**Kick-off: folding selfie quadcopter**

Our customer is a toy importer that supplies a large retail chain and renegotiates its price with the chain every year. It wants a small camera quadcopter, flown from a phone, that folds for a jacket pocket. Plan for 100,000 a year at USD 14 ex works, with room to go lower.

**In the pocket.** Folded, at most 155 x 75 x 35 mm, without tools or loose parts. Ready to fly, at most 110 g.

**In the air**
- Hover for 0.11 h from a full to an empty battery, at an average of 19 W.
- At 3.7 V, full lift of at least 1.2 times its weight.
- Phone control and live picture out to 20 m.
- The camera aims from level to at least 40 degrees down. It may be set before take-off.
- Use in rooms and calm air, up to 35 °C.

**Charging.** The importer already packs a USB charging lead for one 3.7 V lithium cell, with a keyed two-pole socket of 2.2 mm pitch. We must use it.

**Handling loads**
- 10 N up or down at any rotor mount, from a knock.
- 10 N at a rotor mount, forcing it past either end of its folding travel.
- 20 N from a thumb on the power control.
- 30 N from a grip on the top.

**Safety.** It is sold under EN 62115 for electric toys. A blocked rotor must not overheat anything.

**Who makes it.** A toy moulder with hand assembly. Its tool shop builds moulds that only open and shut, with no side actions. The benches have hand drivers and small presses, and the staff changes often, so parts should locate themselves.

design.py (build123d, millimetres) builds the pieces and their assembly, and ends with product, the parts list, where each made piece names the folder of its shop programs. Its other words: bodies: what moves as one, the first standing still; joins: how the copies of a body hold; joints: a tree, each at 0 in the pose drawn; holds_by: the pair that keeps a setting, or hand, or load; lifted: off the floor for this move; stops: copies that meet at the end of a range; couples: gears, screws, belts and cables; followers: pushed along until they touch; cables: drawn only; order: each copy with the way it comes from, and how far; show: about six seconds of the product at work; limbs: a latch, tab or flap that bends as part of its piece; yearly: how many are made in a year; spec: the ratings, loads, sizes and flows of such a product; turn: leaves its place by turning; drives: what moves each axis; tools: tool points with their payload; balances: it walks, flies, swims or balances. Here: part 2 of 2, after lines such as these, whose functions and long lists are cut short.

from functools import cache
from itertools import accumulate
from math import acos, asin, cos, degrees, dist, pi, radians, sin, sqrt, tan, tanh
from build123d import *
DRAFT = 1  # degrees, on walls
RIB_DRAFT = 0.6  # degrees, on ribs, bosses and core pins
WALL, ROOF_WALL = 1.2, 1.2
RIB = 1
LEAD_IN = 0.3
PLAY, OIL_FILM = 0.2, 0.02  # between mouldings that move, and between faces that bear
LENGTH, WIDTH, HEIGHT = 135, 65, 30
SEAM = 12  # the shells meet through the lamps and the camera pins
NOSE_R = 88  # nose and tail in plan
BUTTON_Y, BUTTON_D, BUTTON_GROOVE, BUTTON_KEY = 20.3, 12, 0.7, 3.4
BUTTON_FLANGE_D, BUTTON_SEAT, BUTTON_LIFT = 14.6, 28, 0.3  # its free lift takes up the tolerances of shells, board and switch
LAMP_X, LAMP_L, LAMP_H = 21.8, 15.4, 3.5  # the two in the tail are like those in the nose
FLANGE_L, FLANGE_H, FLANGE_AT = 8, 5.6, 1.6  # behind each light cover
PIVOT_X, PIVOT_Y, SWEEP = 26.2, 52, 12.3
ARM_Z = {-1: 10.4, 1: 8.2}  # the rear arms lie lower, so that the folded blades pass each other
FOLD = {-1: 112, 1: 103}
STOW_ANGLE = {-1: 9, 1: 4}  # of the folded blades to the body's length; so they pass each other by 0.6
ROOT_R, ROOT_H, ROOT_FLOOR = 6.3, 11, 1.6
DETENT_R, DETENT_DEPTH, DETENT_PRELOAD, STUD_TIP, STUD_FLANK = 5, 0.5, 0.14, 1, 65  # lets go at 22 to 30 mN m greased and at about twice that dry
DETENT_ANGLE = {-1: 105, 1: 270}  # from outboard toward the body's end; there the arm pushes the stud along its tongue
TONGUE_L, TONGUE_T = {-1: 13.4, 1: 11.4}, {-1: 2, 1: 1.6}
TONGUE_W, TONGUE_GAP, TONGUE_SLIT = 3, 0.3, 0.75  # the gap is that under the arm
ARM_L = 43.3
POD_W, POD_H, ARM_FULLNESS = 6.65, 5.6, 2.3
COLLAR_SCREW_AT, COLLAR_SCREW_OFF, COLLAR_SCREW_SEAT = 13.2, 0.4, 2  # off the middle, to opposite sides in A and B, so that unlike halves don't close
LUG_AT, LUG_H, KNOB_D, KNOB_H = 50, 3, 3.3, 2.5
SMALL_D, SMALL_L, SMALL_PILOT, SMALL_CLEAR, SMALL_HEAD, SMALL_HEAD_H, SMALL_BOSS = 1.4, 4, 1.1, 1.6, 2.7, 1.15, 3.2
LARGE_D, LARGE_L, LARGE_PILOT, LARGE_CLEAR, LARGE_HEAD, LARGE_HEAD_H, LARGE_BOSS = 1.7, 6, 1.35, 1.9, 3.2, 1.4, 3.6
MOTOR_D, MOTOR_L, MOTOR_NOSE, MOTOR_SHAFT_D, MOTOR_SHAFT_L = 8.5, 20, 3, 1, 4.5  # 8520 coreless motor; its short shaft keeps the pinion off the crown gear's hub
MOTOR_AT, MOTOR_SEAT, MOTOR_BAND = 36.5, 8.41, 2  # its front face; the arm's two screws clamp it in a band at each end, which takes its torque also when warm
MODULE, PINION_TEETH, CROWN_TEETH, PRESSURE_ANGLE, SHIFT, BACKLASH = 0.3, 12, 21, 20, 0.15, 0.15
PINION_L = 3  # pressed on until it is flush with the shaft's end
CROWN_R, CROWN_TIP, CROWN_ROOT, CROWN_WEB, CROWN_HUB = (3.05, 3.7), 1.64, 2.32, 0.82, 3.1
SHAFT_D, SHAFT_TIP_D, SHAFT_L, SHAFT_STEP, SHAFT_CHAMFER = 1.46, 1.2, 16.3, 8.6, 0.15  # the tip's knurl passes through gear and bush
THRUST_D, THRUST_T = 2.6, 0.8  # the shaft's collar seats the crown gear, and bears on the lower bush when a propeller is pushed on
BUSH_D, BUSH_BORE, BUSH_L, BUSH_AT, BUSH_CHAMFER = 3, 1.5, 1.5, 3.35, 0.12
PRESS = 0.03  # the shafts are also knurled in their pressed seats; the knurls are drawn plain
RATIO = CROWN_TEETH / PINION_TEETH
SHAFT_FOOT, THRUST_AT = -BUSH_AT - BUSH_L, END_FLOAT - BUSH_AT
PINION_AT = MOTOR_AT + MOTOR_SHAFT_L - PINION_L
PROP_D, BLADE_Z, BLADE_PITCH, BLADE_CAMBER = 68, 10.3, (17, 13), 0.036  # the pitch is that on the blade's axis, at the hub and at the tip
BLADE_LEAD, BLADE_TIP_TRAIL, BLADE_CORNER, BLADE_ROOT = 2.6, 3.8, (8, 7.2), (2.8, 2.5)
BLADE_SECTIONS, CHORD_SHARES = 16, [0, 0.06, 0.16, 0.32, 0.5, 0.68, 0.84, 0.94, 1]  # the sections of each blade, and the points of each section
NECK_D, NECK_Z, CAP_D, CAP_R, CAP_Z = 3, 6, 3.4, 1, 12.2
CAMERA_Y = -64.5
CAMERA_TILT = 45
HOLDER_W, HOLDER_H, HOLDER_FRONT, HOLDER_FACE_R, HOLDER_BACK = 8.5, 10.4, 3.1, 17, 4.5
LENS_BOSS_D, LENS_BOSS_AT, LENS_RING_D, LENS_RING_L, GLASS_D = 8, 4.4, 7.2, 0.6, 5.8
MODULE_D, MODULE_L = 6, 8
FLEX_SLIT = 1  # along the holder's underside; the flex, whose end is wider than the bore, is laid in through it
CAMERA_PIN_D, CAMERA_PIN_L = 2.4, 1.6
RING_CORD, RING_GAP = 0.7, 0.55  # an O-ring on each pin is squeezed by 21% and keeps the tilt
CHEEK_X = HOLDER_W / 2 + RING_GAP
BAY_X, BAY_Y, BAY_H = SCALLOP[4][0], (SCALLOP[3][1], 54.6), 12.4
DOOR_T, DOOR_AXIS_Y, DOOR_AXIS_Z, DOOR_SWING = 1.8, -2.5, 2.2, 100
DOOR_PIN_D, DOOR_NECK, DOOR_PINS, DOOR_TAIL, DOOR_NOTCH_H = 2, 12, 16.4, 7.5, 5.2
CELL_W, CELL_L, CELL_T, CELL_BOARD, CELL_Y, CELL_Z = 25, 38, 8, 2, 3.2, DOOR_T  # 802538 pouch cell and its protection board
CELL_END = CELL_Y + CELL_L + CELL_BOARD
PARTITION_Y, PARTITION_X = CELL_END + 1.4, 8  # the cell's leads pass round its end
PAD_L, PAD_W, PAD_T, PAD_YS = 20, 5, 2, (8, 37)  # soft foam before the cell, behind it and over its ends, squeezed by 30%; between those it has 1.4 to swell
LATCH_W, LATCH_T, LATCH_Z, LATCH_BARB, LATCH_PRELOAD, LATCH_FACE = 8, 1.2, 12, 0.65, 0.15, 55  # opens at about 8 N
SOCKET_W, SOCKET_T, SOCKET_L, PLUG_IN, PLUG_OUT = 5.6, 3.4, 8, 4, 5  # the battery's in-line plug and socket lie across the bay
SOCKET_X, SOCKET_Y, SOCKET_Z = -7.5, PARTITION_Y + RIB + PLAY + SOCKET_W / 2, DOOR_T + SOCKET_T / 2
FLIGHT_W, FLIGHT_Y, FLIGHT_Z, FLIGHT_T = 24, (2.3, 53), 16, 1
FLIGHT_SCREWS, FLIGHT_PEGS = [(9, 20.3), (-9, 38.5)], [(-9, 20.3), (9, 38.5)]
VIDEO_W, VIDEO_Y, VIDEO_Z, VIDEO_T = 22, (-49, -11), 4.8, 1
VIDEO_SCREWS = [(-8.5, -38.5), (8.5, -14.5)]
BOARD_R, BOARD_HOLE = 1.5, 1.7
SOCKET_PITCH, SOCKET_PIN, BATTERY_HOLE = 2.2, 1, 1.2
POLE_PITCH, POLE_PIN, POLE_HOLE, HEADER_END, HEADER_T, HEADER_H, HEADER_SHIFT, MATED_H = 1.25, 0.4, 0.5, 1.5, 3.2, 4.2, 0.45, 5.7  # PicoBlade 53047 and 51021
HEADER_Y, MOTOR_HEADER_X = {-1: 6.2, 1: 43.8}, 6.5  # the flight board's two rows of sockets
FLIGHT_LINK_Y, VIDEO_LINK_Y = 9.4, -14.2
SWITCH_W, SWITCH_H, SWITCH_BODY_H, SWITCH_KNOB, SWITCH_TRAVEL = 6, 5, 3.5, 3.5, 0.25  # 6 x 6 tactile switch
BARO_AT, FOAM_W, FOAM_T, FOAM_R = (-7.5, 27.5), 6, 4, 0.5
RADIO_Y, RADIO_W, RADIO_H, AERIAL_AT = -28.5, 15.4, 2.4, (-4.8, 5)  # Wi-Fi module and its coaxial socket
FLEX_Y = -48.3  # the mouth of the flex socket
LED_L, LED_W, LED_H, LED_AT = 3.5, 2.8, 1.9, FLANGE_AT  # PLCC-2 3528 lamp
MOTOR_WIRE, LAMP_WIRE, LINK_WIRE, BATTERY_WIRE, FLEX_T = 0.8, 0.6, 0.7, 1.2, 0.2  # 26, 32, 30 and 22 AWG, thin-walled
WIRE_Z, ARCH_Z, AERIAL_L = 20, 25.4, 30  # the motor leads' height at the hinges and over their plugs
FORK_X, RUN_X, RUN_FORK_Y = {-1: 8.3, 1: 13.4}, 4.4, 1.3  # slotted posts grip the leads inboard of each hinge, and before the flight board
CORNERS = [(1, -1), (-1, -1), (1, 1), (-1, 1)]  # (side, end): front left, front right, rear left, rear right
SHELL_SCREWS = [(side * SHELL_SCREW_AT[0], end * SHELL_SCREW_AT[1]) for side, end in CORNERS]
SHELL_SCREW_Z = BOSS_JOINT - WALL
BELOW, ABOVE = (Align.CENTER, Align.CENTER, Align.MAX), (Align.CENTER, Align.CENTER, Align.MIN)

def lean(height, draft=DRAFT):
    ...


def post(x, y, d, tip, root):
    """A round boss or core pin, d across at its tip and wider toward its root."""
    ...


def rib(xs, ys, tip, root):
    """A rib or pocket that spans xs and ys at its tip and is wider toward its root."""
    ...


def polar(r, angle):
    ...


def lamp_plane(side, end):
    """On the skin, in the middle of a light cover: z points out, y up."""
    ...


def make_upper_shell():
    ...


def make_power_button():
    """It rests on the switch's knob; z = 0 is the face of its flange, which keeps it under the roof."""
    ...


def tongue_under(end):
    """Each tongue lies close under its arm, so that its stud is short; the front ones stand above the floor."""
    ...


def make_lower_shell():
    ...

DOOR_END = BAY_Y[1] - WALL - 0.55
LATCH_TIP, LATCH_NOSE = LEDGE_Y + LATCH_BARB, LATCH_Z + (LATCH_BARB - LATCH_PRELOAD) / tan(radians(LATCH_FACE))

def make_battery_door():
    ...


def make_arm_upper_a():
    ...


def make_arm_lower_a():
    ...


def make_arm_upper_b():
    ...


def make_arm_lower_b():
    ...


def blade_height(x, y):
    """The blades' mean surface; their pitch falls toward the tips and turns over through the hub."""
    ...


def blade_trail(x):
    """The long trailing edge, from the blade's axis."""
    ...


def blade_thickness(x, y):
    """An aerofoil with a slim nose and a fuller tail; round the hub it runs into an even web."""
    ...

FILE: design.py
def blade_loft(span, across, faces):
    """A solid along both blades; across(x) gives each section's ends, and faces(x, y) its top and its underside from the mean surface."""
    sections = []
    for x in [span * k / BLADE_SECTIONS for k in range(-BLADE_SECTIONS, BLADE_SECTIONS + 1)]:
        y0, y1 = across(x)
        ys = [y0 + (y1 - y0) * share for share in CHORD_SHARES]
        top, low = [[Vector(x, y, blade_height(x, y) + faces(x, y)[k]) for y in ys] for k in (0, 1)]
        arcs = [Edge.make_spline(row, parameters=CHORD_SHARES) for row in (top, low[::-1])]
        sections.append(Wire([arcs[0], Edge.make_line(top[-1], low[-1]), arcs[1], Edge.make_line(low[0], top[0])]))
    return Solid.make_loft(sections)


def blade_stock():
    """The twisted, cambered aerofoil from which both blades' outline is cut."""
    def across(x):
        middle, half = (BLADE_LEAD - blade_trail(x)) / 2, (BLADE_LEAD + blade_trail(x)) / 2 + 0.15
        return middle * tanh(x / 3) - half, middle * tanh(x / 3) + half
    return blade_loft(PROP_D / 2 + 1, across, lambda x, y: (blade_thickness(x, y) / 2, -blade_thickness(x, y) / 2))


@cache
def make_propeller_b():
    """Turns anticlockwise, seen from above."""
    r = PROP_D / 2
    blade = [(BLADE_ROOT[0], -BLADE_ROOT[1]), (BLADE_CORNER[0], -BLADE_CORNER[1]), (r - 0.1, -BLADE_TIP_TRAIL), (r - 0.7, BLADE_LEAD)]
    with BuildPart() as prop:
        with BuildSketch():
            Polygon(*blade, *[(-x, -y) for x, y in blade], align=None)
            fillet(vertices(), 1)
        extrude(amount=CAP_Z)
        add(blade_stock(), mode=Mode.INTERSECT)
        with BuildSketch(Plane.XZ):
            with BuildLine():
                cap = CAP_D / 2
                Polyline((cap, CAP_Z - CAP_R), (cap, BLADE_Z - 0.2), (NECK_D / 2 + 0.04, BLADE_Z - 0.2), (NECK_D / 2, NECK_Z), (0, NECK_Z), (0, CAP_Z), (cap - CAP_R, CAP_Z))
                RadiusArc((cap - CAP_R, CAP_Z), (cap, CAP_Z - CAP_R), CAP_R)
            make_face()
        revolve(axis=Axis.Z)
        # the neck slides over the journal and seats on the shaft's step; only the short tip is tight, so about 35 N pull it off
        with BuildSketch(Plane.XZ):
            slip, tight = (SHAFT_D + 0.04) / 2, (SHAFT_TIP_D - PRESS) / 2
            Polygon((0, NECK_Z), (slip + 0.1, NECK_Z), (slip, NECK_Z + 0.2), (slip, SHAFT_STEP), (tight, SHAFT_STEP + LEAD_IN), (tight, CAP_Z), (0, CAP_Z), align=None)
        revolve(axis=Axis.Z, mode=Mode.SUBTRACT)
    return prop.part


def make_propeller_a():
    """Turns clockwise, seen from above."""
    with BuildPart() as prop:
        add(make_propeller_b())
        mirror(about=Plane.XZ, mode=Mode.REPLACE)
    return prop.part


# ================================================================ gears, shaft and bush
BASE_R = MODULE * PINION_TEETH / 2 * cos(radians(PRESSURE_ANGLE))


def tooth_angle(r):
    """Half the angle that a pinion tooth takes up at radius r, in radians."""
    involute = lambda a: tan(a) - a
    pressure = radians(PRESSURE_ANGLE)
    return (pi / 2 + 2 * SHIFT * tan(pressure)) / PINION_TEETH + involute(pressure) - involute(acos(min(BASE_R / r, 1)))


def make_pinion():
    tip, root = MODULE * (PINION_TEETH / 2 + 1 + SHIFT), MODULE * (PINION_TEETH / 2 - 1.25 + SHIFT)
    radii = [BASE_R + (tip - BASE_R) * k for k in (0, 0.2, 0.5, 1)]
    pitch, thin = 360 / PINION_TEETH, degrees(BACKLASH / 2 / (MODULE * PINION_TEETH))
    foot = degrees(tooth_angle(BASE_R)) - thin
    with BuildPart() as pinion:
        with BuildSketch():
            with BuildLine():
                for k in range(PINION_TEETH):
                    flanks = [[polar(r, k * pitch + way * (degrees(tooth_angle(r)) - thin)) for r in radii] for way in (-1, 1)]
                    for way, flank in zip((-1, 1), flanks):
                        Line(polar(root, k * pitch + way * foot), flank[0])
                        Spline(*flank)
                    Line(flanks[0][-1], flanks[1][-1])
                    Line(polar(root, k * pitch + foot), polar(root, (k + 1) * pitch - foot))
            make_face()
            Circle((MOTOR_SHAFT_D - PRESS) / 2, mode=Mode.SUBTRACT)
        extrude(amount=PINION_L)
        chamfer(pinion.edges().filter_by(GeomType.CIRCLE).sort_by(Axis.Z)[0], 0.15)
    return pinion.part


def crown_gap(r):
    """A tooth space of the crown gear at radius r: the rack that meshes with the pinion there."""
    rolling = max(r / RATIO, BASE_R * 1.02)
    flank = tan(acos(BASE_R / rolling))
    half = lambda depth: rolling * tooth_angle(rolling) + BACKLASH / 4 + (rolling - depth) * flank
    top, low = CROWN_TIP - 0.05, CROWN_ROOT
    floor = max(half(low), 0.06)
    return Wire.make_polygon([(r, half(top), top), (r, -half(top), top), (r, -floor, low), (r, floor, low)])


def make_crown_gear():
    """Its teeth face down. The hub is pressed onto the shaft's collar, and the boss on its back bears on the upper bush."""
    inner, outer = CROWN_R
    hub, bore, foot = CROWN_HUB / 2, (SHAFT_D - PRESS) / 2, THRUST_AT + THRUST_T
    web, back, boss = CROWN_ROOT + 0.03, CROWN_ROOT + CROWN_WEB, BUSH_AT - OIL_FILM
    with BuildPart() as gear:
        with BuildSketch(Plane.XZ):
            Polygon((bore, foot + LEAD_IN), (bore + 0.12, foot), (hub - 0.05, foot), (hub + 0.05, web), (inner, web), (inner, CROWN_TIP), (outer, CROWN_TIP), (outer, back - 0.2),
                    (outer - 0.2, back), (THRUST_D / 2, back), (THRUST_D / 2, boss), (bore, boss), align=None)
        revolve(axis=Axis.Z)
        gap = Solid.make_loft([crown_gap(r) for r in (inner - 0.1, outer + 0.05)], ruled=True)
        with PolarLocations(0, CROWN_TEETH, start_angle=180):
            add(gap, mode=Mode.SUBTRACT)
    return gear.part


def shaft_profile(stock=0):
    """(radius, height) from the foot up: lower journal, collar, gear seat and upper journal, the step on which the propeller seats, and the tip."""
    r, tip, collar, c = SHAFT_D / 2 + stock, SHAFT_TIP_D / 2, THRUST_D / 2, SHAFT_CHAMFER
    under, over, step = THRUST_AT - SHAFT_FOOT, THRUST_AT + THRUST_T - SHAFT_FOOT, SHAFT_STEP - SHAFT_FOOT
    return [(0, 0), (r - c, 0), (r, c), (r, under), (collar - c, under), (collar, under + c), (collar, over - c), (collar - c, over), (r, over),
            (r, step), (tip, step + LEAD_IN), (tip, SHAFT_L - c), (tip - c, SHAFT_L), (0, SHAFT_L)]


def make_rotor_shaft():
    with BuildPart() as shaft:
        with BuildSketch(Plane.XZ):
            Polygon(*shaft_profile(), align=None)
        revolve(axis=Axis.Z)
    return shaft.part


def make_bush():
    with BuildPart() as bush:
        Cylinder(BUSH_D / 2, BUSH_L, align=ABOVE)
        Cylinder(BUSH_BORE / 2, BUSH_L, align=ABOVE, mode=Mode.SUBTRACT)
        chamfer(bush.edges().filter_by(GeomType.CIRCLE), BUSH_CHAMFER)
    return bush.part


# ================================================================ camera and lamps (z points out of the body, y up)
def make_camera_holder():
    with BuildPart() as holder:
        with BuildSketch():
            Rectangle(HOLDER_W, HOLDER_H)
        extrude(amount=HOLDER_FRONT + 1, taper=DRAFT)
        with Locations((0, 0, HOLDER_FRONT - HOLDER_FACE_R)):
            Cylinder(HOLDER_FACE_R, HOLDER_W + 1, rotation=(0, 90, 0), mode=Mode.INTERSECT)
        with BuildSketch(Plane.XY.reverse()):
            Rectangle(HOLDER_W, HOLDER_H)
        extrude(amount=HOLDER_BACK, taper=RIB_DRAFT)
        add(post(0, 0, LENS_BOSS_D, LENS_BOSS_AT, 1))
        chamfer(holder.edges().group_by(Axis.Z)[-1], 0.15)
        # tilt pins, the module's bore and the slit for its flex, both narrowest at the pins
        Cylinder(CAMERA_PIN_D / 2, HOLDER_W + 2 * CAMERA_PIN_L, rotation=(0, 90, 0))
        for end in (LENS_BOSS_AT, -HOLDER_BACK):
            add([post(0, 0, MODULE_D + 0.04, 0, end), rib((-FLEX_SLIT / 2, FLEX_SLIT / 2), (-HOLDER_H, 0), 0, end)], mode=Mode.SUBTRACT)
    return holder.part


def make_camera_module():
    with BuildPart() as module:
        Cylinder(MODULE_D / 2, MODULE_L, align=BELOW)
        Cylinder(LENS_RING_D / 2, LENS_RING_L, align=ABOVE)
        chamfer(module.edges().group_by(Axis.Z)[-1], 0.15)
        with Locations((0, 0, LENS_RING_L)):
            Cylinder(GLASS_D / 2, LENS_RING_L + 0.4, align=BELOW, mode=Mode.SUBTRACT)
    return module.part


def make_camera_lens():
    with BuildPart() as lens:
        with BuildSketch(Plane.XZ):
            with BuildLine():
                Polyline((0, 0.55), (0, -0.4), (GLASS_D / 2, -0.4), (GLASS_D / 2, 0.1))
                RadiusArc((GLASS_D / 2, 0.1), (0, 0.55), -9.6)
            make_face()
        revolve(axis=Axis.Z)
    return lens.part


def make_light_cover():
    with BuildPart() as cover:
        with BuildSketch(Plane.XY.offset(-FLANGE_AT)):
            SlotOverall(LAMP_L, LAMP_H)
        extrude(amount=FLANGE_AT + 1)
        with Locations((0, 0, -NOSE_R)):
            Cylinder(NOSE_R + 0.35, 2 * LAMP_H, rotation=(90, 0, 0), mode=Mode.INTERSECT)
        fillet(cover.faces().sort_by(Axis.Z)[-1].edges(), 0.4)
        # flange and lamp pocket
        with Locations((0, 0, -FLANGE_AT)):
            Box(FLANGE_L, FLANGE_H, RIB, align=BELOW)
        with Locations((0, 0, -LED_AT)):
            Box(LED_L + 0.1, LED_W + 0.1, LED_H, align=BELOW, mode=Mode.SUBTRACT)
    return cover.part


def make_led():
    with BuildPart() as led:
        Box(LED_L, LED_W, LED_H - 0.15, align=BELOW)
        with Locations((0, 0, -LED_H)):
            with GridLocations(LED_L - 0.9, 0, 2, 1):
                Box(0.9, 2.2, 0.15, align=ABOVE)
        Cylinder(1.2, 0.1, align=BELOW, mode=Mode.SUBTRACT)
    return led.part


# ================================================================ boards
def pole_xs(poles):
    return [(k - (poles - 1) / 2) * POLE_PITCH for k in range(poles)]


def motor_pole(side, end, n):
    """Plus (0) is the inner pole of each motor's socket, minus (1) the outer. Those of the B arms have a dead pole between, which keys them."""
    return side * (MOTOR_HEADER_X + pole_xs(2 if side == end else 3)[-n]), HEADER_Y[end]


def lamp_pole(side, end, n):
    """Two lamps share a socket; each has its plus (0) inside and its minus (1) outside."""
    return side * pole_xs(4)[2 + n], HEADER_Y[end]


LINK_X = pole_xs(4)
BATTERY_YS = [SOCKET_Y + way * SOCKET_PITCH / 2 for way in (-1, 1)]  # plus, minus


def make_flight_board():
    with BuildPart() as board:
        with BuildSketch():
            with Locations((0, sum(FLIGHT_Y) / 2)):
                RectangleRounded(FLIGHT_W, FLIGHT_Y[1] - FLIGHT_Y[0], BOARD_R)
            with Locations(*FLIGHT_SCREWS, *FLIGHT_PEGS):
                Circle(BOARD_HOLE / 2, mode=Mode.SUBTRACT)
            with Locations(*[(x, FLIGHT_LINK_Y) for x in LINK_X], *[pole(*corner, n) for pole in (motor_pole, lamp_pole) for corner in CORNERS for n in (0, 1)],
                           *[(side * MOTOR_HEADER_X, HEADER_Y[end]) for side, end in CORNERS if side != end]):
                Circle(POLE_HOLE / 2, mode=Mode.SUBTRACT)
            with Locations(*[(0, y) for y in BATTERY_YS]):
                Circle(BATTERY_HOLE / 2, mode=Mode.SUBTRACT)
        extrude(amount=FLIGHT_T)
    return board.part


def make_camera_board():
    with BuildPart() as board:
        with BuildSketch():
            with Locations((0, sum(VIDEO_Y) / 2)):
                RectangleRounded(VIDEO_W, VIDEO_Y[1] - VIDEO_Y[0], BOARD_R)
            with Locations(*VIDEO_SCREWS):
                Circle(BOARD_HOLE / 2, mode=Mode.SUBTRACT)
            with Locations(*[(x, VIDEO_LINK_Y) for x in LINK_X]):
                Circle(POLE_HOLE / 2, mode=Mode.SUBTRACT)
        extrude(amount=VIDEO_T)
    return board.part


def make_barometer_pad():
    with BuildPart() as pad:
        with BuildSketch():
            RectangleRounded(FOAM_W, FOAM_W, FOAM_R)
        extrude(amount=FOAM_T)
    return pad.part


def make_cell_pad():
    with BuildPart() as pad:
        with BuildSketch():
            RectangleRounded(PAD_L, PAD_W, FOAM_R)
        extrude(amount=PAD_T)
    return pad.part


# ================================================================ bought parts
def make_screw(d, length, head, head_h):
    """Pan-head screw for plastics, cross recess."""
    with BuildPart() as screw:
        with BuildSketch(Plane.XZ):
            with BuildLine():
                Polyline((head / 2, head_h / 2), (head / 2, 0), (d / 2, 0), (d / 2, 0.8 * d - length), (0.15, -length), (0, -length), (0, head_h), (head / 2 - head_h / 2, head_h))
                RadiusArc((head / 2 - head_h / 2, head_h), (head / 2, head_h / 2), head_h / 2)
            make_face()
        revolve(axis=Axis.Z)
        with BuildSketch(Plane.XY.offset(head_h)):
            for angle in (0, 90):
                Rectangle(head / 2, d / 4, rotation=angle)
        extrude(amount=-0.6 * head_h, mode=Mode.SUBTRACT)
    return screw.part


def make_o_ring(bore, cord):
    with BuildPart() as ring:
        Torus((bore + cord) / 2, cord / 2)
    return ring.part


def make_motor_can():
    with BuildPart() as can:
        Cylinder(MOTOR_D / 2, MOTOR_L, align=BELOW)
        fillet(can.edges().group_by(Axis.Z)[-1], 0.4)
        Cylinder(MOTOR_NOSE / 2, 0.5, align=ABOVE)
        with Locations((0, 0, -MOTOR_L)):
            Cylinder(MOTOR_D / 2 - 0.5, 0.8, mode=Mode.SUBTRACT)  # the brush cap lies inside the rim
        with Locations((0, 0, 0.5)):
            Cylinder(MOTOR_SHAFT_D / 2 + 0.03, MOTOR_L - 2, align=BELOW, mode=Mode.SUBTRACT)
    return can.part


def make_motor_shaft():
    with BuildPart() as shaft:
        with Locations((0, 0, MOTOR_SHAFT_L)):
            Cylinder(MOTOR_SHAFT_D / 2, MOTOR_SHAFT_L + MOTOR_L - 3, align=BELOW)
        chamfer(shaft.edges().group_by(Axis.Z)[-1], 0.1)
    return shaft.part


def make_cell():
    with BuildPart() as cell:
        Box(CELL_W, CELL_L, CELL_T, align=(Align.CENTER, Align.MIN, Align.MIN))
        fillet(cell.edges().filter_by(Axis.Y), 2)
        chamfer(cell.faces().sort_by(Axis.Y)[0].edges(), 0.4)
    return cell.part


def make_cell_tape():
    """The taped protection board at the cell's end."""
    with BuildPart() as tape:
        with Locations((0, CELL_L, 0.3)):
            Box(CELL_W - 1, CELL_BOARD, CELL_T - 0.6, align=(Align.CENTER, Align.MIN, Align.MIN))
        fillet(tape.faces().sort_by(Axis.Y)[-1].edges().filter_by(Axis.X), 0.8)
    return tape.part


def keyed_plan(width, thick):
    """Two cut corners key a plug."""
    with BuildSketch() as plan:
        Rectangle(width, thick)
        chamfer(plan.vertices().group_by(Axis.Y)[0], 0.6)
    return plan.sketch


def make_battery_socket():
    """An in-line socket; its mouth is at z = 0, and its leads enter from above."""
    with BuildPart() as socket:
        Box(SOCKET_W, SOCKET_T, SOCKET_L, align=ABOVE)
        extrude(keyed_plan(SOCKET_W - RIB, SOCKET_T - RIB), amount=PLUG_IN + PLAY, mode=Mode.SUBTRACT)
        with Locations(*[(side * SOCKET_PITCH / 2, 0, 0.5) for side in (1, -1)]):
            Cylinder(SOCKET_PIN / 2, PLUG_IN, align=ABOVE)
    return socket.part


def make_battery_plug():
    with BuildPart() as plug:
        extrude(keyed_plan(SOCKET_W - RIB, SOCKET_T - RIB), amount=PLUG_IN)
        Box(SOCKET_W, SOCKET_T, PLUG_OUT, align=BELOW)
        with Locations(*[(side * SOCKET_PITCH / 2, 0, 0) for side in (1, -1)]):
            Cylinder(SOCKET_PIN / 2, PLUG_IN, align=ABOVE, mode=Mode.SUBTRACT)
    return plug.part


def header_width(poles):
    return (poles - 1) * POLE_PITCH + 2 * HEADER_END


def make_lead_socket(poles):
    """An upright socket; the origin lies on the board, in the middle of its pins."""
    with BuildPart() as socket:
        with Locations((0, HEADER_SHIFT)):
            Box(header_width(poles), HEADER_T, HEADER_H, align=ABOVE)
        extrude(keyed_plan(header_width(poles) - RIB, HEADER_T - 0.8).moved(Pos(0, HEADER_SHIFT, RIB)), amount=HEADER_H, mode=Mode.SUBTRACT)
        with Locations(*[(x, 0, -FLIGHT_T - 0.6) for x in pole_xs(poles)]):
            Cylinder(POLE_PIN / 2, FLIGHT_T + HEADER_H, align=ABOVE)
    return socket.part


def make_lead_plug(poles):
    with BuildPart() as plug:
        extrude(keyed_plan(header_width(poles) - RIB, HEADER_T - 0.8).moved(Pos(0, HEADER_SHIFT, RIB + 0.1)), amount=HEADER_H - RIB)
        with Locations((0, HEADER_SHIFT, HEADER_H)):
            Box(header_width(poles), HEADER_T - 0.4, MATED_H - HEADER_H, align=ABOVE)
        with Locations(*[(x, 0) for x in pole_xs(poles)]):
            Cylinder(POLE_PIN / 2, HEADER_H - 0.3, align=ABOVE, mode=Mode.SUBTRACT)
    return plug.part


def make_switch_body():
    side = SWITCH_W / 2
    leg = [(side - 0.3, 1), (side + 0.4, 1), (side + 0.4, 0), (side + 1.5, 0), (side + 1.5, 0.3), (side + 0.7, 0.3), (side + 0.7, 1.3), (side - 0.3, 1.3)]
    with BuildPart() as body:
        Box(SWITCH_W, SWITCH_W, SWITCH_BODY_H, align=ABOVE)
        with Locations((0, 0, SWITCH_BODY_H)):
            Cylinder(SWITCH_KNOB / 2 + 0.1, 0.8 + SWITCH_TRAVEL, align=BELOW, mode=Mode.SUBTRACT)
        for y in (-2.25, 2.25):
            with BuildSketch(Plane.XZ.offset(y)):
                Polygon(*leg, align=None)
                mirror(about=Plane.YZ)
            extrude(amount=0.35, both=True)
    return body.part


def make_switch_button():
    with BuildPart() as button:
        with Locations((0, 0, SWITCH_H)):
            Cylinder(SWITCH_KNOB / 2, SWITCH_H - SWITCH_BODY_H + 0.8, align=BELOW)
        chamfer(button.edges().group_by(Axis.Z)[-1], 0.15)
    return button.part


def make_radio_module():
    with BuildPart() as module:
        Box(RADIO_W, RADIO_W, 0.8, align=ABOVE)
        Box(RADIO_W - 1.4, RADIO_W - 1.4, RADIO_H, align=ABOVE)
        with Locations((*AERIAL_AT, 0.8)):
            Box(4.6, 4.6, RADIO_H, align=ABOVE, mode=Mode.SUBTRACT)
            Cylinder(1, RADIO_H - 0.8, align=ABOVE)
    return module.part


# ================================================================ places
NAMES = ["front left", "front right", "rear left", "rear right"]
HANDS = ["B", "A", "A", "B"]  # like hands stand diagonally opposite
BLADE_ANGLES = [49, 134, 128, 55]
ARMS = [Location((side * PIVOT_X, end * PIVOT_Y, ARM_Z[end]), (0, 0, end * SWEEP if side > 0 else 180 - end * SWEEP)) for side, end in CORNERS]
HUBS = [arm * Pos(ARM_L, 0, 0) for arm in ARMS]
PROPS = [Location(hub.position, (0, 0, angle)) for hub, angle in zip(HUBS, BLADE_ANGLES)]
MOTORS = [arm * Location((MOTOR_AT, 0, 0), (0, 90, 0)) for arm in ARMS]
LAMPS = [lamp_plane(*corner).location for corner in CORNERS]
CAMERA = Location((0, CAMERA_Y, SEAM), (90, 0, 0))
SWITCH = Pos(0, BUTTON_Y, FLIGHT_Z + FLIGHT_T)
FLIP = Rot(180, 0, 0)
MOTOR_HEADERS = [Location((side * MOTOR_HEADER_X, HEADER_Y[end], FLIGHT_Z + FLIGHT_T), (0, 0, 90 - side * 90)) for side, end in CORNERS]
LAMP_HEADERS = [Location((0, HEADER_Y[end], FLIGHT_Z + FLIGHT_T), (0, 0, 90 - end * 90)) for end in (-1, 1)]
LINK_HEADER = Pos(0, VIDEO_LINK_Y, VIDEO_Z + VIDEO_T)
BATTERY_MOUTH = Plane((SOCKET_X + SOCKET_L, SOCKET_Y, SOCKET_Z), x_dir=(0, -1, 0), z_dir=(-1, 0, 0)).location
FRONT_PAD_Z, REAR_PAD_Z = (DOOR_NOTCH_H + BAY_H - WALL) / 2, CELL_Z + CELL_T / 2
CELL_PADS = [Location((0, BAY_Y[0] + WALL + lean(FRONT_PAD_Z), FRONT_PAD_Z), (-90 - DRAFT, 0, 0)),
             Location((PARTITION_X - PAD_L / 2, PARTITION_Y - lean(CELL_T / 2, RIB_DRAFT), REAR_PAD_Z), (90 + RIB_DRAFT, 0, 0)),
             *[Pos(0, y, BAY_H - WALL) * FLIP for y in PAD_YS]]


# ================================================================ wiring
def spot(place, x=0, y=0, z=0):
    return [round(v, 3) for v in (place * Pos(x, y, z)).position]


def way(place, x, y, z):
    return [round(a - b, 3) for a, b in zip(spot(place, x, y, z), spot(place))]


def cable(d, colour, corners, bend=None):
    """A lead along (body, point) corners, each of which is rounded by three diameters."""
    bend = bend or 3 * d
    points = [Vector(*p) for _, p in corners]
    runs = [(b - a).normalized() for a, b in zip(points, points[1:])]
    through = [(corners[0][0], points[0], runs[0])]
    for (body, _), p, before, after in zip(corners[1:], points[1:], runs, runs[1:]):
        back = bend * tan(radians(before.get_angle(after)) / 2)
        through += [(body, p - before * back, before), (body, p + after * back, after)]
    through.append((corners[-1][0], points[-1], runs[-1]))
    return {"d": d, "finish": f"{colour} plastic", "through": [[body, [round(v, 3) for v in p], [round(v, 3) for v in run]] for body, p, run in through]}


def through_forks(k, t, drop, pole):
    """From the fork at hinge k to a plug's pole. t: how far the lead lies toward the body's end in that fork; drop: how far under the motor leads."""
    (side, end), (pole_x, pole_y) = CORNERS[k], pole
    y, low, high = end * (PIVOT_Y + t), WIRE_Z - drop, ARCH_Z - drop
    if end < 0:
        x = side * (RUN_X - t)
        run = [(x, y, low), (x, y + 6, low), (x, RUN_FORK_Y - 12, high), (x, RUN_FORK_Y + 1.2, high)]
    else:
        run = [(side * (FORK_X[end] - 2.5 - t), y, low), (pole_x + side * 1.2, pole_y + 4.4 + t, high)]
    return [*run, (pole_x, pole_y, high), (pole_x, pole_y, FLIGHT_Z + FLIGHT_T + MATED_H)]


def motor_lead(k, n):
    """Lead n of motor k: past the collar screw, up the hinge's axis, out of the barrel's gate and through the forks to its plug."""
    (side, end), t = CORNERS[k], (1 - 2 * n) * MOTOR_WIRE / 2
    across = (1 - 2 * n) * side * end
    inside = [(MOTOR_AT - MOTOR_L + 0.4, 2.7), (COLLAR_SCREW_AT - 2, 2.7), (6.5, MOTOR_WIRE / 2), (0, MOTOR_WIRE / 2)]
    corners = [(f"{NAMES[k]} arm", spot(ARMS[k], x, across * y, -0.4)) for x, y in inside]
    x, y, _ = corners[-1][1]
    corners += [("frame", p) for p in [(x, y, WIRE_Z), *through_forks(k, t, 0, motor_pole(side, end, n))]]
    return cable(MOTOR_WIRE, {"A": ("red", "blue"), "B": ("white", "black")}[HANDS[k]][n], corners)


def lamp_lead(k, n):
    """Lead n of lamp k: up between barrel and screw boss, and through the forks under the motor's leads."""
    (side, end), t, drop = CORNERS[k], (1 - 2 * n) * LAMP_WIRE / 2, MOTOR_WIRE
    tab = (1 - 2 * n) * side * end * (LED_L - 0.9) / 2
    rise = (side * (PIVOT_X - ROOT_R - 2.4 - t), end * (PIVOT_Y + t), WIRE_Z - drop)
    points = [spot(LAMPS[k], tab, 0, -LED_AT - LED_H), spot(LAMPS[k], tab, 0, -5.4), rise, *through_forks(k, t, drop, lamp_pole(side, end, n))]
    return cable(LAMP_WIRE, ("red", "black")[n], [("frame", p) for p in points])


def link_lead(x, colour):
    """Soldered into the flight board before that is fitted, and plugged into the camera board."""
    over = (BAY_H + FLIGHT_Z) / 2 - 0.3
    points = [(x, VIDEO_LINK_Y, VIDEO_Z + VIDEO_T + MATED_H), (x, VIDEO_LINK_Y, over), (x, FLIGHT_LINK_Y, over), (x, FLIGHT_LINK_Y, FLIGHT_Z + FLIGHT_T / 2)]
    return cable(LINK_WIRE, colour, [("frame", p) for p in points])


def battery_lead(n, colour):
    """From the cell, round the partition's end, to its plug."""
    plug = SOCKET_X + SOCKET_L + PLUG_OUT
    x, y = plug + 3 * BATTERY_WIRE + 0.1 + n * (BATTERY_WIRE + 0.6), BATTERY_YS[n]
    return cable(BATTERY_WIRE, colour, [("frame", p) for p in [(x, CELL_END, SOCKET_Z), (x, y, SOCKET_Z), (plug, y, SOCKET_Z)]])


def socket_lead(n, colour):
    """The socket's flying lead, soldered into the flight board before that is fitted. Its loop lets socket and plug come right out of the bay to be parted."""
    x, y, over = SOCKET_X - 3 * BATTERY_WIRE - 0.1, BATTERY_YS[n], FLIGHT_Z - 3 * BATTERY_WIRE
    points = [(SOCKET_X, y, SOCKET_Z), (x, y, SOCKET_Z), (x, y, over), (0, y, over), (0, y, FLIGHT_Z + FLIGHT_T / 2)]
    return cable(BATTERY_WIRE, colour, [("frame", p) for p in points])


def camera_flex():
    """A loop behind the camera lets it tilt."""
    back, low = CAMERA_Y + MODULE_L - LENS_BOSS_AT, VIDEO_Z + VIDEO_T + 0.6
    loop = [(0, back + 5, SEAM), (0, back + 4, SEAM - 3.5), (0, back + 3.5, low - 2), (0, back + 8, low), (0, FLEX_Y, low)]
    return cable(FLEX_T, "amber", [("camera", (0, back, SEAM))] + [("frame", p) for p in loop], 1.2)


def aerial():
    x, y, z = AERIAL_AT[0], RADIO_Y + AERIAL_AT[1], VIDEO_Z + VIDEO_T + RADIO_H
    return cable(LINK_WIRE, "grey", [("frame", p) for p in [(x, y, z), (x, y, z + 2.6), (x, y - AERIAL_L + 2, z + 2.6)]])

# ================================================================ the four arms in the product
def arm_copies(k):
    hand = f"{HANDS[k]}-{k // 2 + 1}"
    named = {"upper": f"Arm upper {hand}", "lower": f"Arm lower {hand}", "prop": f"Propeller {hand}", "plug": f"Motor plug {hand}", "low bush": f"Bush-{2 * k + 1}", "top bush": f"Bush-{2 * k + 2}",
             "collar screw": f"Arm screw-{2 * k + 1}", "tip screw": f"Arm screw-{2 * k + 2}",
             "cover": f"{'Headlight' if k < 2 else 'Tail light'} cover-{k % 2 + 1}", "led": f"{'White' if k < 2 else 'Red'} LED-{k % 2 + 1}"}
    return named | {key: f"{piece}-{k + 1}" for key, piece in (("can", "Motor can"), ("spindle", "Motor shaft"), ("pinion", "Pinion"), ("crown", "Crown gear"), ("shaft", "Rotor shaft"))}


COPIES = [arm_copies(k) for k in range(4)]
SPINS = [1 if hand == "B" else -1 for hand in HANDS]
UP, DOWN = [0, 0, 1], [0, 0, -1]


def stowed(k):
    """The turn that lines a propeller up for folding."""
    side, end = CORNERS[k]
    folded = 90 + side * STOW_ANGLE[end] + side * end * FOLD[end]
    return round((folded - BLADE_ANGLES[k]) * SPINS[k] % 180, 1)


def arm_joints(k):
    (side, end), name = CORNERS[k], NAMES[k]
    return [
        {"name": f"{name} fold", "type": "hinge", "on": "frame", "moves": f"{name} arm", "at": spot(ARMS[k]), "axis": [0, 0, -side * end], "range": [0, FOLD[end]],
         "after": {f"{name} rotor": stowed(k)}, "holds_by": ["Lower shell-1", COPIES[k]["lower"]]},
        {"name": f"{name} rotor", "type": "hinge", "on": f"{name} arm", "moves": f"{name} propeller", "at": spot(HUBS[k]), "axis": [0, 0, SPINS[k]]},
        {"name": f"{name} motor", "type": "hinge", "on": f"{name} arm", "moves": f"{name} armature", "at": spot(MOTORS[k]), "axis": way(MOTORS[k], 0, 0, SPINS[k])}]


def detent_limb(k):
    side, end = CORNERS[k]
    x, y = polar(DETENT_R, DETENT_ANGLE[end])
    x, y, half, under = PIVOT_X + x, end * (PIVOT_Y + y), TONGUE_W / 2 + 0.04, tongue_under(end)
    xs = sorted([side * (x - TONGUE_L[end] + 0.02), side * (x + half)])
    return {"name": f"{NAMES[k]} detent", "of": "Lower shell-1", "box": [[xs[0], y - half, under - 0.1], [xs[1], y + half, ARM_Z[end] - ROOT_H / 2 + 1]],
            "at": [side * (x - TONGUE_L[end]), y, under + TONGUE_T[end] / 2], "axis": [0, side, 0],
            "range": [0, round(degrees((DETENT_DEPTH + DETENT_PRELOAD) / TONGUE_L[end]) + 0.3, 1)]}


def put(copies, towards, travel):
    return {"put": copies if isinstance(copies, list) else [copies], "from": towards, "travel": travel}


def arm_steps(k):
    c, name, out = COPIES[k], NAMES[k], way(LAMPS[k], 0, 0, 1)
    return [
        {"group": f"{name} motor", "steps": [{"put": [c["can"], c["spindle"]]}, put(c["pinion"], way(MOTORS[k], 0, 0, 1), 6)]},
        {"group": f"{name} spindle", "steps": [{"put": [c["shaft"]]}, put(c["crown"], UP, 15)]},
        {"group": f"{name} lid", "steps": [{"put": [c["upper"]]}, put(c["top bush"], DOWN, 10)]},
        {"group": f"{name} arm", "steps": [{"put": [c["lower"]]}, put(c["low bush"], UP, 10), put(f"@{name} motor", UP, 10), put(f"@{name} spindle", UP, 12),
                                           put(f"@{name} lid", UP, 18), put(c["collar screw"], UP, 12), put(c["tip screw"], DOWN, 10)]},
        {"group": f"{name} lamp", "steps": [{"put": [c["cover"]]}, put(c["led"], [-v for v in out], 5)]}]


def all_arms(joint, value):
    return {f"{name} {joint}": value(k) for k, name in enumerate(NAMES)}


if __name__ == "__main__":
    upper_a, upper_b, lower_a, lower_b = make_arm_upper_a(), make_arm_upper_b(), make_arm_lower_a(), make_arm_lower_b()
    prop_a, prop_b, cover, led = make_propeller_a(), make_propeller_b(), make_light_cover(), make_led()
    ring, cell_pad = make_o_ring(CAMERA_PIN_D, RING_CORD), make_cell_pad()
    socket_2, plug_2, socket_4, plug_4 = make_lead_socket(2), make_lead_plug(2), make_lead_socket(4), make_lead_plug(4)
    socket_3, plug_3 = make_lead_socket(3), make_lead_plug(3)
    can, spindle, pinion, crown, shaft, bush = make_motor_can(), make_motor_shaft(), make_pinion(), make_crown_gear(), make_rotor_shaft(), make_bush()
    small, large = make_screw(SMALL_D, SMALL_L, SMALL_HEAD, SMALL_HEAD_H), make_screw(LARGE_D, LARGE_L, LARGE_HEAD, LARGE_HEAD_H)
    assembly = Compound(children=[
        Location() * make_lower_shell(),  # Lower shell-1
        Location() * make_upper_shell(),  # Upper shell-1
        Location() * make_battery_door(),  # Battery door-1
        *[ARMS[k] * upper_a for k in (1, 2)],  # Arm upper A
        *[ARMS[k] * upper_b for k in (0, 3)],  # Arm upper B
        *[ARMS[k] * lower_a for k in (1, 2)],  # Arm lower A
        *[ARMS[k] * lower_b for k in (0, 3)],  # Arm lower B
        *[PROPS[k] * prop_a for k in (1, 2)],  # Propeller A
        *[PROPS[k] * prop_b for k in (0, 3)],  # Propeller B
        *[place * can for place in MOTORS],  # Motor can
        *[place * spindle for place in MOTORS],  # Motor shaft
        *[place * Pos(0, 0, PINION_AT - MOTOR_AT) * pinion for place in MOTORS],  # Pinion
        *[hub * crown for hub in HUBS],  # Crown gear
        *[hub * Pos(0, 0, SHAFT_FOOT) * shaft for hub in HUBS],  # Rotor shaft
        *[hub * turn * Pos(0, 0, BUSH_AT) * bush for hub in HUBS for turn in (FLIP, Location())],  # Bush
        *[arm * place * small for k, arm in enumerate(ARMS) for place in (Pos(COLLAR_SCREW_AT, -SPINS[k] * COLLAR_SCREW_OFF, COLLAR_SCREW_SEAT), Pos(LUG_AT, 0, -LUG_H) * FLIP)],  # Arm screw
        CAMERA * make_camera_holder(),  # Camera holder-1
        CAMERA * Pos(0, 0, LENS_BOSS_AT) * make_camera_module(),  # Camera module-1
        CAMERA * Pos(0, 0, LENS_BOSS_AT) * make_camera_lens(),  # Camera lens-1
        *[CAMERA * Location((side * (CHEEK_X - RING_GAP / 2), 0, 0), (0, 90, 0)) * ring for side in (1, -1)],  # Friction ring
        *[place * cover for place in LAMPS[:2]],  # Headlight cover
        *[place * cover for place in LAMPS[2:]],  # Tail light cover
        *[place * Pos(0, 0, -LED_AT) * led for place in LAMPS[:2]],  # White LED
        *[place * Pos(0, 0, -LED_AT) * led for place in LAMPS[2:]],  # Red LED
        Pos(0, 0, FLIGHT_Z) * make_flight_board(),  # Flight board-1
        Pos(0, BUTTON_Y, BUTTON_SEAT) * make_power_button(),  # Power button-1
        SWITCH * make_switch_body(),  # Switch body-1
        SWITCH * make_switch_button(),  # Switch button-1
        Pos(*BARO_AT, FLIGHT_Z + FLIGHT_T) * make_barometer_pad(),  # Barometer pad-1
        *[MOTOR_HEADERS[k] * socket_2 for k in (1, 2)],  # Motor socket A
        *[MOTOR_HEADERS[k] * socket_3 for k in (0, 3)],  # Motor socket B
        *[MOTOR_HEADERS[k] * plug_2 for k in (1, 2)],  # Motor plug A
        *[MOTOR_HEADERS[k] * plug_3 for k in (0, 3)],  # Motor plug B
        *[place * socket_4 for place in LAMP_HEADERS],  # Lamp socket
        *[place * plug_4 for place in LAMP_HEADERS],  # Lamp plug
        Pos(0, 0, VIDEO_Z) * make_camera_board(),  # Camera board-1
        Pos(0, RADIO_Y, VIDEO_Z + VIDEO_T) * make_radio_module(),  # Radio module-1
        LINK_HEADER * socket_4,  # Link socket-1
        LINK_HEADER * plug_4,  # Link plug-1
        *[place * cell_pad for place in CELL_PADS],  # Cell pad
        Pos(0, CELL_Y, CELL_Z) * make_cell(),  # Cell-1
        Pos(0, CELL_Y, CELL_Z) * make_cell_tape(),  # Cell protection-1
        BATTERY_MOUTH * make_battery_socket(),  # Battery socket-1
        BATTERY_MOUTH * make_battery_plug(),  # Battery plug-1
        *[Pos(*at, z) * small for ats, z in ((FLIGHT_SCREWS, FLIGHT_Z + FLIGHT_T), (VIDEO_SCREWS, VIDEO_Z + VIDEO_T)) for at in ats],  # Board screw
        *[Pos(*at, SHELL_SCREW_Z) * FLIP * large for at in SHELL_SCREWS],  # Shell screw
    ])

BLUE = "#305bd4 plastic"
MOTOR = f"coreless motor 8.5 x 20, knurled shaft 1 x {MOTOR_SHAFT_L}, 3.7 V, 46000 rpm, 0.45 ohm"
CELL = "lithium polymer pouch cell 802538, 3.7 V, 550 mAh, 20C, with leads, protection board and its thermistor"
CAMERA_UNIT = "camera module 1 MP, wide angle, NT99141 with JPEG on 8 parallel lines, 3.3 V 0.3 W, with 24-way flex"
TACT = "tactile switch 6 x 6 x 5, surface mount, 1.6 N"
SMALL_SCREW = f"TAPPING {SMALL_D}x{SMALL_L}"
CONNECTOR = {"material": "pa6", "finish": "white plastic"}
FLIGHT_SOCKETS = [*[f"Motor socket {hand}-{n}" for hand in ("A", "B") for n in (1, 2)], "Lamp socket-1", "Lamp socket-2"]

product = {
    "name": "Folding selfie camera quadcopter",
    "yearly": 100000,
    "pieces": {
        "Lower shell": {"folder": "lower_shell", "material": "ABS", "finish": BLUE},
        "Upper shell": {"folder": "upper_shell", "material": "ABS", "finish": BLUE},
        "Battery door": {"folder": "battery_door", "material": "ABS", "finish": BLUE},
        "Power button": {"folder": "power_button", "material": "ABS", "finish": BLUE},
        "Arm upper A": {"folder": "arm_upper_a", "material": "ABS", "finish": BLUE},
        "Arm upper B": {"folder": "arm_upper_b", "material": "ABS", "finish": BLUE},
        "Arm lower A": {"folder": "arm_lower_a", "material": "ABS", "finish": BLUE},
        "Arm lower B": {"folder": "arm_lower_b", "material": "ABS", "finish": BLUE},
        "Propeller A": {"folder": "propeller_a", "material": "PP", "finish": BLUE},
        "Propeller B": {"folder": "propeller_b", "material": "PP", "finish": BLUE},
        "Pinion": {"folder": "pinion", "material": "PA6", "finish": "white plastic"},
        "Crown gear": {"folder": "crown_gear", "material": "acetal (POM)", "finish": "black plastic"},
        "Rotor shaft": {"folder": "rotor_shaft", "material": "stainless steel 304", "finish": "stainless steel"},
        "Cell pad": {"folder": "cell_pad", "material": "foam", "finish": "black foam"},
        "Camera holder": {"folder": "camera_holder", "material": "ABS", "finish": BLUE},
        "Headlight cover": {"folder": "light_cover", "material": "PC", "finish": "translucent white plastic"},
        "Tail light cover": {"folder": "light_cover", "material": "PC", "finish": "translucent red plastic"},
        "Flight board": {"folder": "flight_board", "material": "FR4", "finish": "green"},
        "Camera board": {"folder": "camera_board", "material": "FR4", "finish": "green"},
        "Barometer pad": {"folder": "barometer_pad", "material": "foam", "finish": "black foam"},
        "Motor can": {"bought": MOTOR, "material": "steel, nickel plated", "finish": "nickel", "grams": 5.47},
        "Motor shaft": {"bought": MOTOR, "material": "stainless steel", "finish": "steel", "grams": 0.18},
        "Bush": {"bought": f"sintered bronze bush {BUSH_BORE} x {BUSH_D} x {BUSH_L}, soaked in oil", "material": "sintered bronze", "finish": "bronze", "grams": 0.05},
        "Camera module": {"bought": CAMERA_UNIT, "material": "plastic", "finish": "black plastic", "grams": 0.5},
        "Camera lens": {"bought": CAMERA_UNIT, "material": "glass", "finish": "#4a3878 plastic", "grams": 0.05},  # the violet of coated glass
        "White LED": {"bought": "LED 3528, white, 3 V 20 mA", "material": "plastic", "finish": "white plastic", "grams": 0.04},
        "Red LED": {"bought": "LED 3528, red, 2 V 20 mA", "material": "plastic", "finish": "red plastic", "grams": 0.04},
        "Switch body": {"bought": TACT, "material": "pa6", "finish": "black plastic", "grams": 0.25},
        "Switch button": {"bought": TACT, "material": "pom", "finish": "grey plastic", "grams": 0.03},
        "Radio module": {"bought": "Wi-Fi module ESP32-S3-MINI-1U-N4R2, 3.3 V 0.8 W", "material": "tin-plated steel on FR4", "finish": "nickel", "grams": 1.2},
        "Battery socket": {"bought": "battery socket, 2 poles, keyed, in-line, 10 A", "material": "pa6", "finish": "white plastic", "grams": 0.3},
        "Cell": {"bought": CELL, "material": "cell in aluminium foil", "finish": "aluminium", "grams": 14},
        "Cell protection": {"bought": CELL, "material": "polyimide tape over a board", "finish": "yellow", "grams": 1.2},
        "Battery plug": {"bought": "battery plug, 2 poles, keyed, 10 A", "material": "pa6", "finish": "white plastic", "grams": 0.4},
        "Friction ring": {"bought": f"ORING {CAMERA_PIN_D}x{RING_CORD}"},
        "Motor socket A": {"bought": "PicoBlade socket, 2 poles, 1.25 mm, keyed, upright, for boards, 2.5 A", **CONNECTOR, "grams": 0.06},
        "Motor socket B": {"bought": "PicoBlade socket, 3 poles, 1.25 mm, keyed, upright, for boards, 2.5 A", **CONNECTOR, "grams": 0.08},
        "Motor plug A": {"bought": "PicoBlade plug, 2 poles, 1.25 mm, keyed, 2.5 A", **CONNECTOR, "grams": 0.04},
        "Motor plug B": {"bought": "PicoBlade plug, 3 poles, 1.25 mm, keyed, 2.5 A", **CONNECTOR, "grams": 0.05},
        **{f"{lead} socket": {"bought": "PicoBlade socket, 4 poles, 1.25 mm, keyed, upright, for boards, 1 A", **CONNECTOR, "grams": 0.1} for lead in ("Lamp", "Link")},
        **{f"{lead} plug": {"bought": "PicoBlade plug, 4 poles, 1.25 mm, keyed, 1 A", **CONNECTOR, "grams": 0.07} for lead in ("Lamp", "Link")},
        "Arm screw": {"bought": SMALL_SCREW},
        "Board screw": {"bought": SMALL_SCREW},
        "Shell screw": {"bought": f"TAPPING {LARGE_D}x{LARGE_L}"},
    },
    "bodies": {
        "frame": ["Lower shell-1", "Upper shell-1"],
        **{f"{name} arm": [c[key] for key in ("upper", "lower", "low bush", "top bush", "can", "collar screw", "tip screw")] for name, c in zip(NAMES, COPIES)},
        **{f"{name} propeller": [c["shaft"], c["crown"], c["prop"]] for name, c in zip(NAMES, COPIES)},
        **{f"{name} armature": [c["spindle"], c["pinion"]] for name, c in zip(NAMES, COPIES)},
        "camera": ["Camera holder-1", "Camera module-1", "Camera lens-1", "Friction ring-1", "Friction ring-2"],
        "door": ["Battery door-1"],
        "button": ["Power button-1"],
        "switch button": ["Switch button-1"],
    },
    "joins": [
        *[[c[a], c[b], how] for c in COPIES for a, b, how in (
            ("pinion", "spindle", "press"), ("crown", "shaft", "press"), ("prop", "shaft", "press"), ("low bush", "lower", "press"), ("top bush", "upper", "press"),
            ("led", "cover", "glue"))],
        ["Camera module-1", "Camera holder-1", "glue"],
        ["Switch body-1", "Flight board-1", "solder"],
        *[[socket, "Flight board-1", "solder"] for socket in FLIGHT_SOCKETS],
        ["Link socket-1", "Camera board-1", "solder"],
        ["Radio module-1", "Camera board-1", "solder"],
        ["Barometer pad-1", "Flight board-1", "glue"],  # at its rim only, so that the sensor's port stays open
        *[[f"Cell pad-{n}", "Lower shell-1", "glue"] for n in range(1, len(CELL_PADS) + 1)],  # self-adhesive
        *[[socket.replace("socket", "plug"), socket, "press"] for socket in [*FLIGHT_SOCKETS, "Link socket-1", "Battery socket-1"]],
    ],
    "joints": [
        *[joint for k in range(4) for joint in arm_joints(k)],
        {"name": "camera tilt", "type": "hinge", "on": "frame", "moves": "camera", "at": spot(CAMERA), "axis": [1, 0, 0], "range": [0, CAMERA_TILT],
         "holds_by": ["Friction ring-1", "Lower shell-1"]},
        {"name": "battery door", "type": "hinge", "on": "frame", "moves": "door", "at": [0, DOOR_AXIS_Y, DOOR_AXIS_Z], "axis": [-1, 0, 0], "range": [0, DOOR_SWING],
         "lifted": True, "holds_by": ["Battery door-1", "Lower shell-1"]},  # the latch holds it shut; once open it swings freely
        {"name": "power button", "type": "slide", "on": "frame", "moves": "button", "at": [0, BUTTON_Y, HEIGHT], "axis": DOWN, "range": [-BUTTON_LIFT, SWITCH_TRAVEL]},
        {"name": "switch", "type": "slide", "on": "frame", "moves": "switch button", "at": spot(SWITCH, z=SWITCH_H), "axis": DOWN, "range": [0, SWITCH_TRAVEL]},
    ],
    "limbs": [
        *[detent_limb(k) for k in range(4)],
        {"name": "door latch", "of": "Battery door-1", "at": [0, DOOR_END - LATCH_T / 2, DOOR_T], "axis": [1, 0, 0], "range": [0, 4],
         "box": [[-LATCH_W / 2 - 0.2, DOOR_END - LATCH_T - 0.5, DOOR_T + 0.1], [LATCH_W / 2 + 0.2, LATCH_TIP + 0.1, LATCH_NOSE + 2.5]]},
    ],
    "followers": [
        *[{"joint": f"{name} detent", "between": [f"{name} detent", c["lower"]], "toward": -1} for name, c in zip(NAMES, COPIES)],
        {"joint": "door latch", "between": ["door latch", "Lower shell-1"], "toward": -1},
        {"joint": "switch", "between": ["Switch button-1", "Power button-1"], "toward": -1},
    ],
    "stops": [
        *[{"joint": f"{name} fold", "at": at, "between": [c["lower"], "Lower shell-1"]} for name, c, (_, end) in zip(NAMES, COPIES, CORNERS) for at in (0, FOLD[end])],
        {"joint": "camera tilt", "at": 0, "between": ["Camera holder-1", "Lower shell-1"]},
        {"joint": "camera tilt", "at": CAMERA_TILT, "between": ["Camera holder-1", "Upper shell-1"]},
        *[{"joint": "battery door", "at": at, "between": ["Battery door-1", "Lower shell-1"]} for at in (0, DOOR_SWING)],
        {"joint": "power button", "at": -BUTTON_LIFT, "between": ["Power button-1", "Upper shell-1"]},
        {"joint": "power button", "at": SWITCH_TRAVEL, "between": ["Power button-1", "Switch button-1"]},  # the switch bottoms on its own dome
    ],
    "couples": [{"follows": f"{name} motor", "drive": f"{name} rotor", "ratio": RATIO, "between": [c["pinion"], c["crown"]]} for name, c in zip(NAMES, COPIES)],
    # A motor gives 0.75 mN m an ampere: 1.25 mN m for good, and 4.9 mN m when stalled on this cell; the gears pass 88% of it.
    # A rotor gives 33 g for 2.3 mN m at 15,000 rpm. Cell, protection and plug have 0.06 ohm, and a motor's leads 0.04.
    # At 96 g, hover takes 12,800 rpm, 1.7 mN m and 1.55 A at 74% duty; the rear pair carries 54%, at 1.8 mN m, and warms by about 38 K.
    # Full throttle at 3.7 V gives 15,200 rpm at 2.15 A and 136 g in all, 1.4 times the weight (131 g warm); a full cell gives 16,200 rpm and 153 g at the 10 A limit.
    "drives": [{"joint": f"{name} rotor", "by": [c["can"], c["spindle"]], "rated": 0.0019, "peak": 0.0075, "speed": 16200 * 6} for name, c in zip(NAMES, COPIES)],
    "tools": [{"on": "Camera holder-1", "at": spot(CAMERA, z=LENS_BOSS_AT + LENS_RING_L), "payload_kg": 0}],
    "balances": True,
    # Rails
    #   VBAT, 3.7 V, 5 A in hover and 9 A at full throttle: cell (11 A), its leads and plug, the socket and its lead to J1 of the flight board
    #   +3V0, 3.0 V, 30 mA: regulator U4; feeds controller U1, gyro and accelerometer U2, barometer U3 and current amplifier U5, which all run down to 2.7 V
    #   VCAM, 3.7 V, 0.5 A: switched by Q6 when the power button SW1 has woken U1; link leads and plug to the camera board
    #   +3V9 and +3V3, 0.35 A, on the camera board: step-up converter U3 and regulator U2 keep radio and camera at 3.3 V while VBAT is over 2.5 V
    # Loads and inputs
    #   motors, 2.15 A each at full throttle and 6.5 A at a stall: MOSFETs Q1 to Q4 (over 20 A) with flyback diodes, by two motor leads and a plug each
    #   current: shunt R18 and U5. U1 ramps the duties and holds the sum under 10 A; 2 A more than the duties explain is a blocked rotor, and stops the motors within 0.2 s
    #   four lamps, 15 mA each: MOSFET Q5, by two lamp leads each and a plug for each end of the body
    #   camera: flex to the camera board; commands come back by the serial pair of the link leads
    #   lost link or low cell: U1 holds the drone level, lets it down at 0.5 m/s on the barometer, and stops the motors on the ground
    #   stop: the app's stop command or the power button drops all four gates, which resistors hold low
    "cables": [
        *[lead(k, n) for lead in (motor_lead, lamp_lead) for k in range(4) for n in (0, 1)],
        *[link_lead(x, colour) for x, colour in zip(LINK_X, ("black", "yellow", "white", "red"))],
        *[lead(n, colour) for lead in (battery_lead, socket_lead) for n, colour in enumerate(("red", "black"))],
        camera_flex(), aerial(),
    ],
    "order": [
        {"put": ["Lower shell-1"]},
        *[{"put": [f"Cell pad-{n}"], "path": [[0, y, 0], [0, 0, -15]]} for n, y in ((1, 3), (2, -3))], put(["Cell pad-3", "Cell pad-4"], DOWN, 15),
        {"group": "camera board", "steps": [{"put": ["Camera board-1"]}, put(["Radio module-1", "Link socket-1"], UP, 5)]},
        put("@camera board", UP, 20), put(["Board screw-3", "Board screw-4"], UP, 20),
        {"group": "switch", "steps": [{"put": ["Switch body-1", "Switch button-1"]}]},
        {"group": "flight board", "steps": [{"put": ["Flight board-1"]}, put("@switch", UP, 8), put(FLIGHT_SOCKETS, UP, 8), put("Barometer pad-1", UP, 8)]},
        put("@flight board", UP, 15), put(["Board screw-1", "Board screw-2"], UP, 15), put("Link plug-1", UP, 10),
        {"group": "battery plug", "steps": [{"put": ["Battery socket-1"]}, put("Battery plug-1", [1, 0, 0], 8)]},
        put("@battery plug", DOWN, 15), put(["Cell-1", "Cell protection-1"], DOWN, 15),
        {"put": ["Battery door-1"], "turn": {"at": [0, DOOR_AXIS_Y, DOOR_AXIS_Z], "axis": [-1, 0, 0], "angle": 35}, "path": [[0, 3.7, 0], [0, 0, -12]]},
        *[step for k in range(4) for step in arm_steps(k)],
        # motors and lamps come with their leads and plugs; each motor's plug is passed up the arm's spigot before the halves close
        *[put(f"@{name} {what}", UP, 20) for what in ("lamp", "arm") for name in NAMES],
        # the leads are pressed into their forks, the lamps' first, and plugged in from above
        put(["Lamp plug-1", "Lamp plug-2"], UP, 10), put([c["plug"] for c in COPIES], UP, 10),
        # the neck of the flex goes edgewise through the holder's slit; the module is then turned upright and slid back into its bore
        {"group": "camera", "steps": [{"put": ["Camera holder-1"]}, put(["Camera module-1", "Camera lens-1"], [0, -1, 0], 12),
                                      put("Friction ring-1", [1, 0, 0], 4), put("Friction ring-2", [-1, 0, 0], 4)]},
        put("@camera", UP, 20), put("Power button-1", UP, 10),
        put("Upper shell-1", UP, 30),
        put([f"Shell screw-{n}" for n in range(1, 5)], DOWN, 20),
        put([c["prop"] for c in COPIES], UP, 10),
    ],
    "show": [
        {"move": {"power button": SWITCH_TRAVEL}, "seconds": 0.2},
        {"move": {"power button": 0}, "light": True, "seconds": 0.2},
        {"move": {"camera tilt": 30}, "seconds": 0.5},
        {"move": all_arms("rotor", lambda k: 1440 + stowed(k)), "seconds": 2.2, "steady": True},
        {"move": {"camera tilt": 0, "front left fold": FOLD[-1], "front right fold": FOLD[-1]}, "seconds": 0.9},
        {"move": {"rear left fold": FOLD[1], "rear right fold": FOLD[1]}, "seconds": 0.9},
        {"move": {"rear left fold": 0, "rear right fold": 0}, "seconds": 0.7},
        {"move": {"front left fold": 0, "front right fold": 0}, "seconds": 0.7},
    ],
    "spec": {"grams": 96, "volts": 3.7, "watts": 19, "run_hours": 0.11,
             # a knock on a pod, a hand that forces an arm against its stops, a finger on the button and a grip round the body
             "loads": [{"on": "Arm lower B-1", "newtons": 10, "way": UP, "at": spot(HUBS[0], z=-POD_H)}, {"on": "Arm upper A-2", "newtons": 10, "way": DOWN, "at": spot(HUBS[2], z=POD_H)},
                       {"joint": "front left fold", "newtons": 10}, {"joint": "rear left fold", "newtons": 10}, {"joint": "power button", "newtons": 20},
                       {"on": "Upper shell-1", "newtons": 30, "way": DOWN, "at": [0, 0, HEIGHT]}]},
}
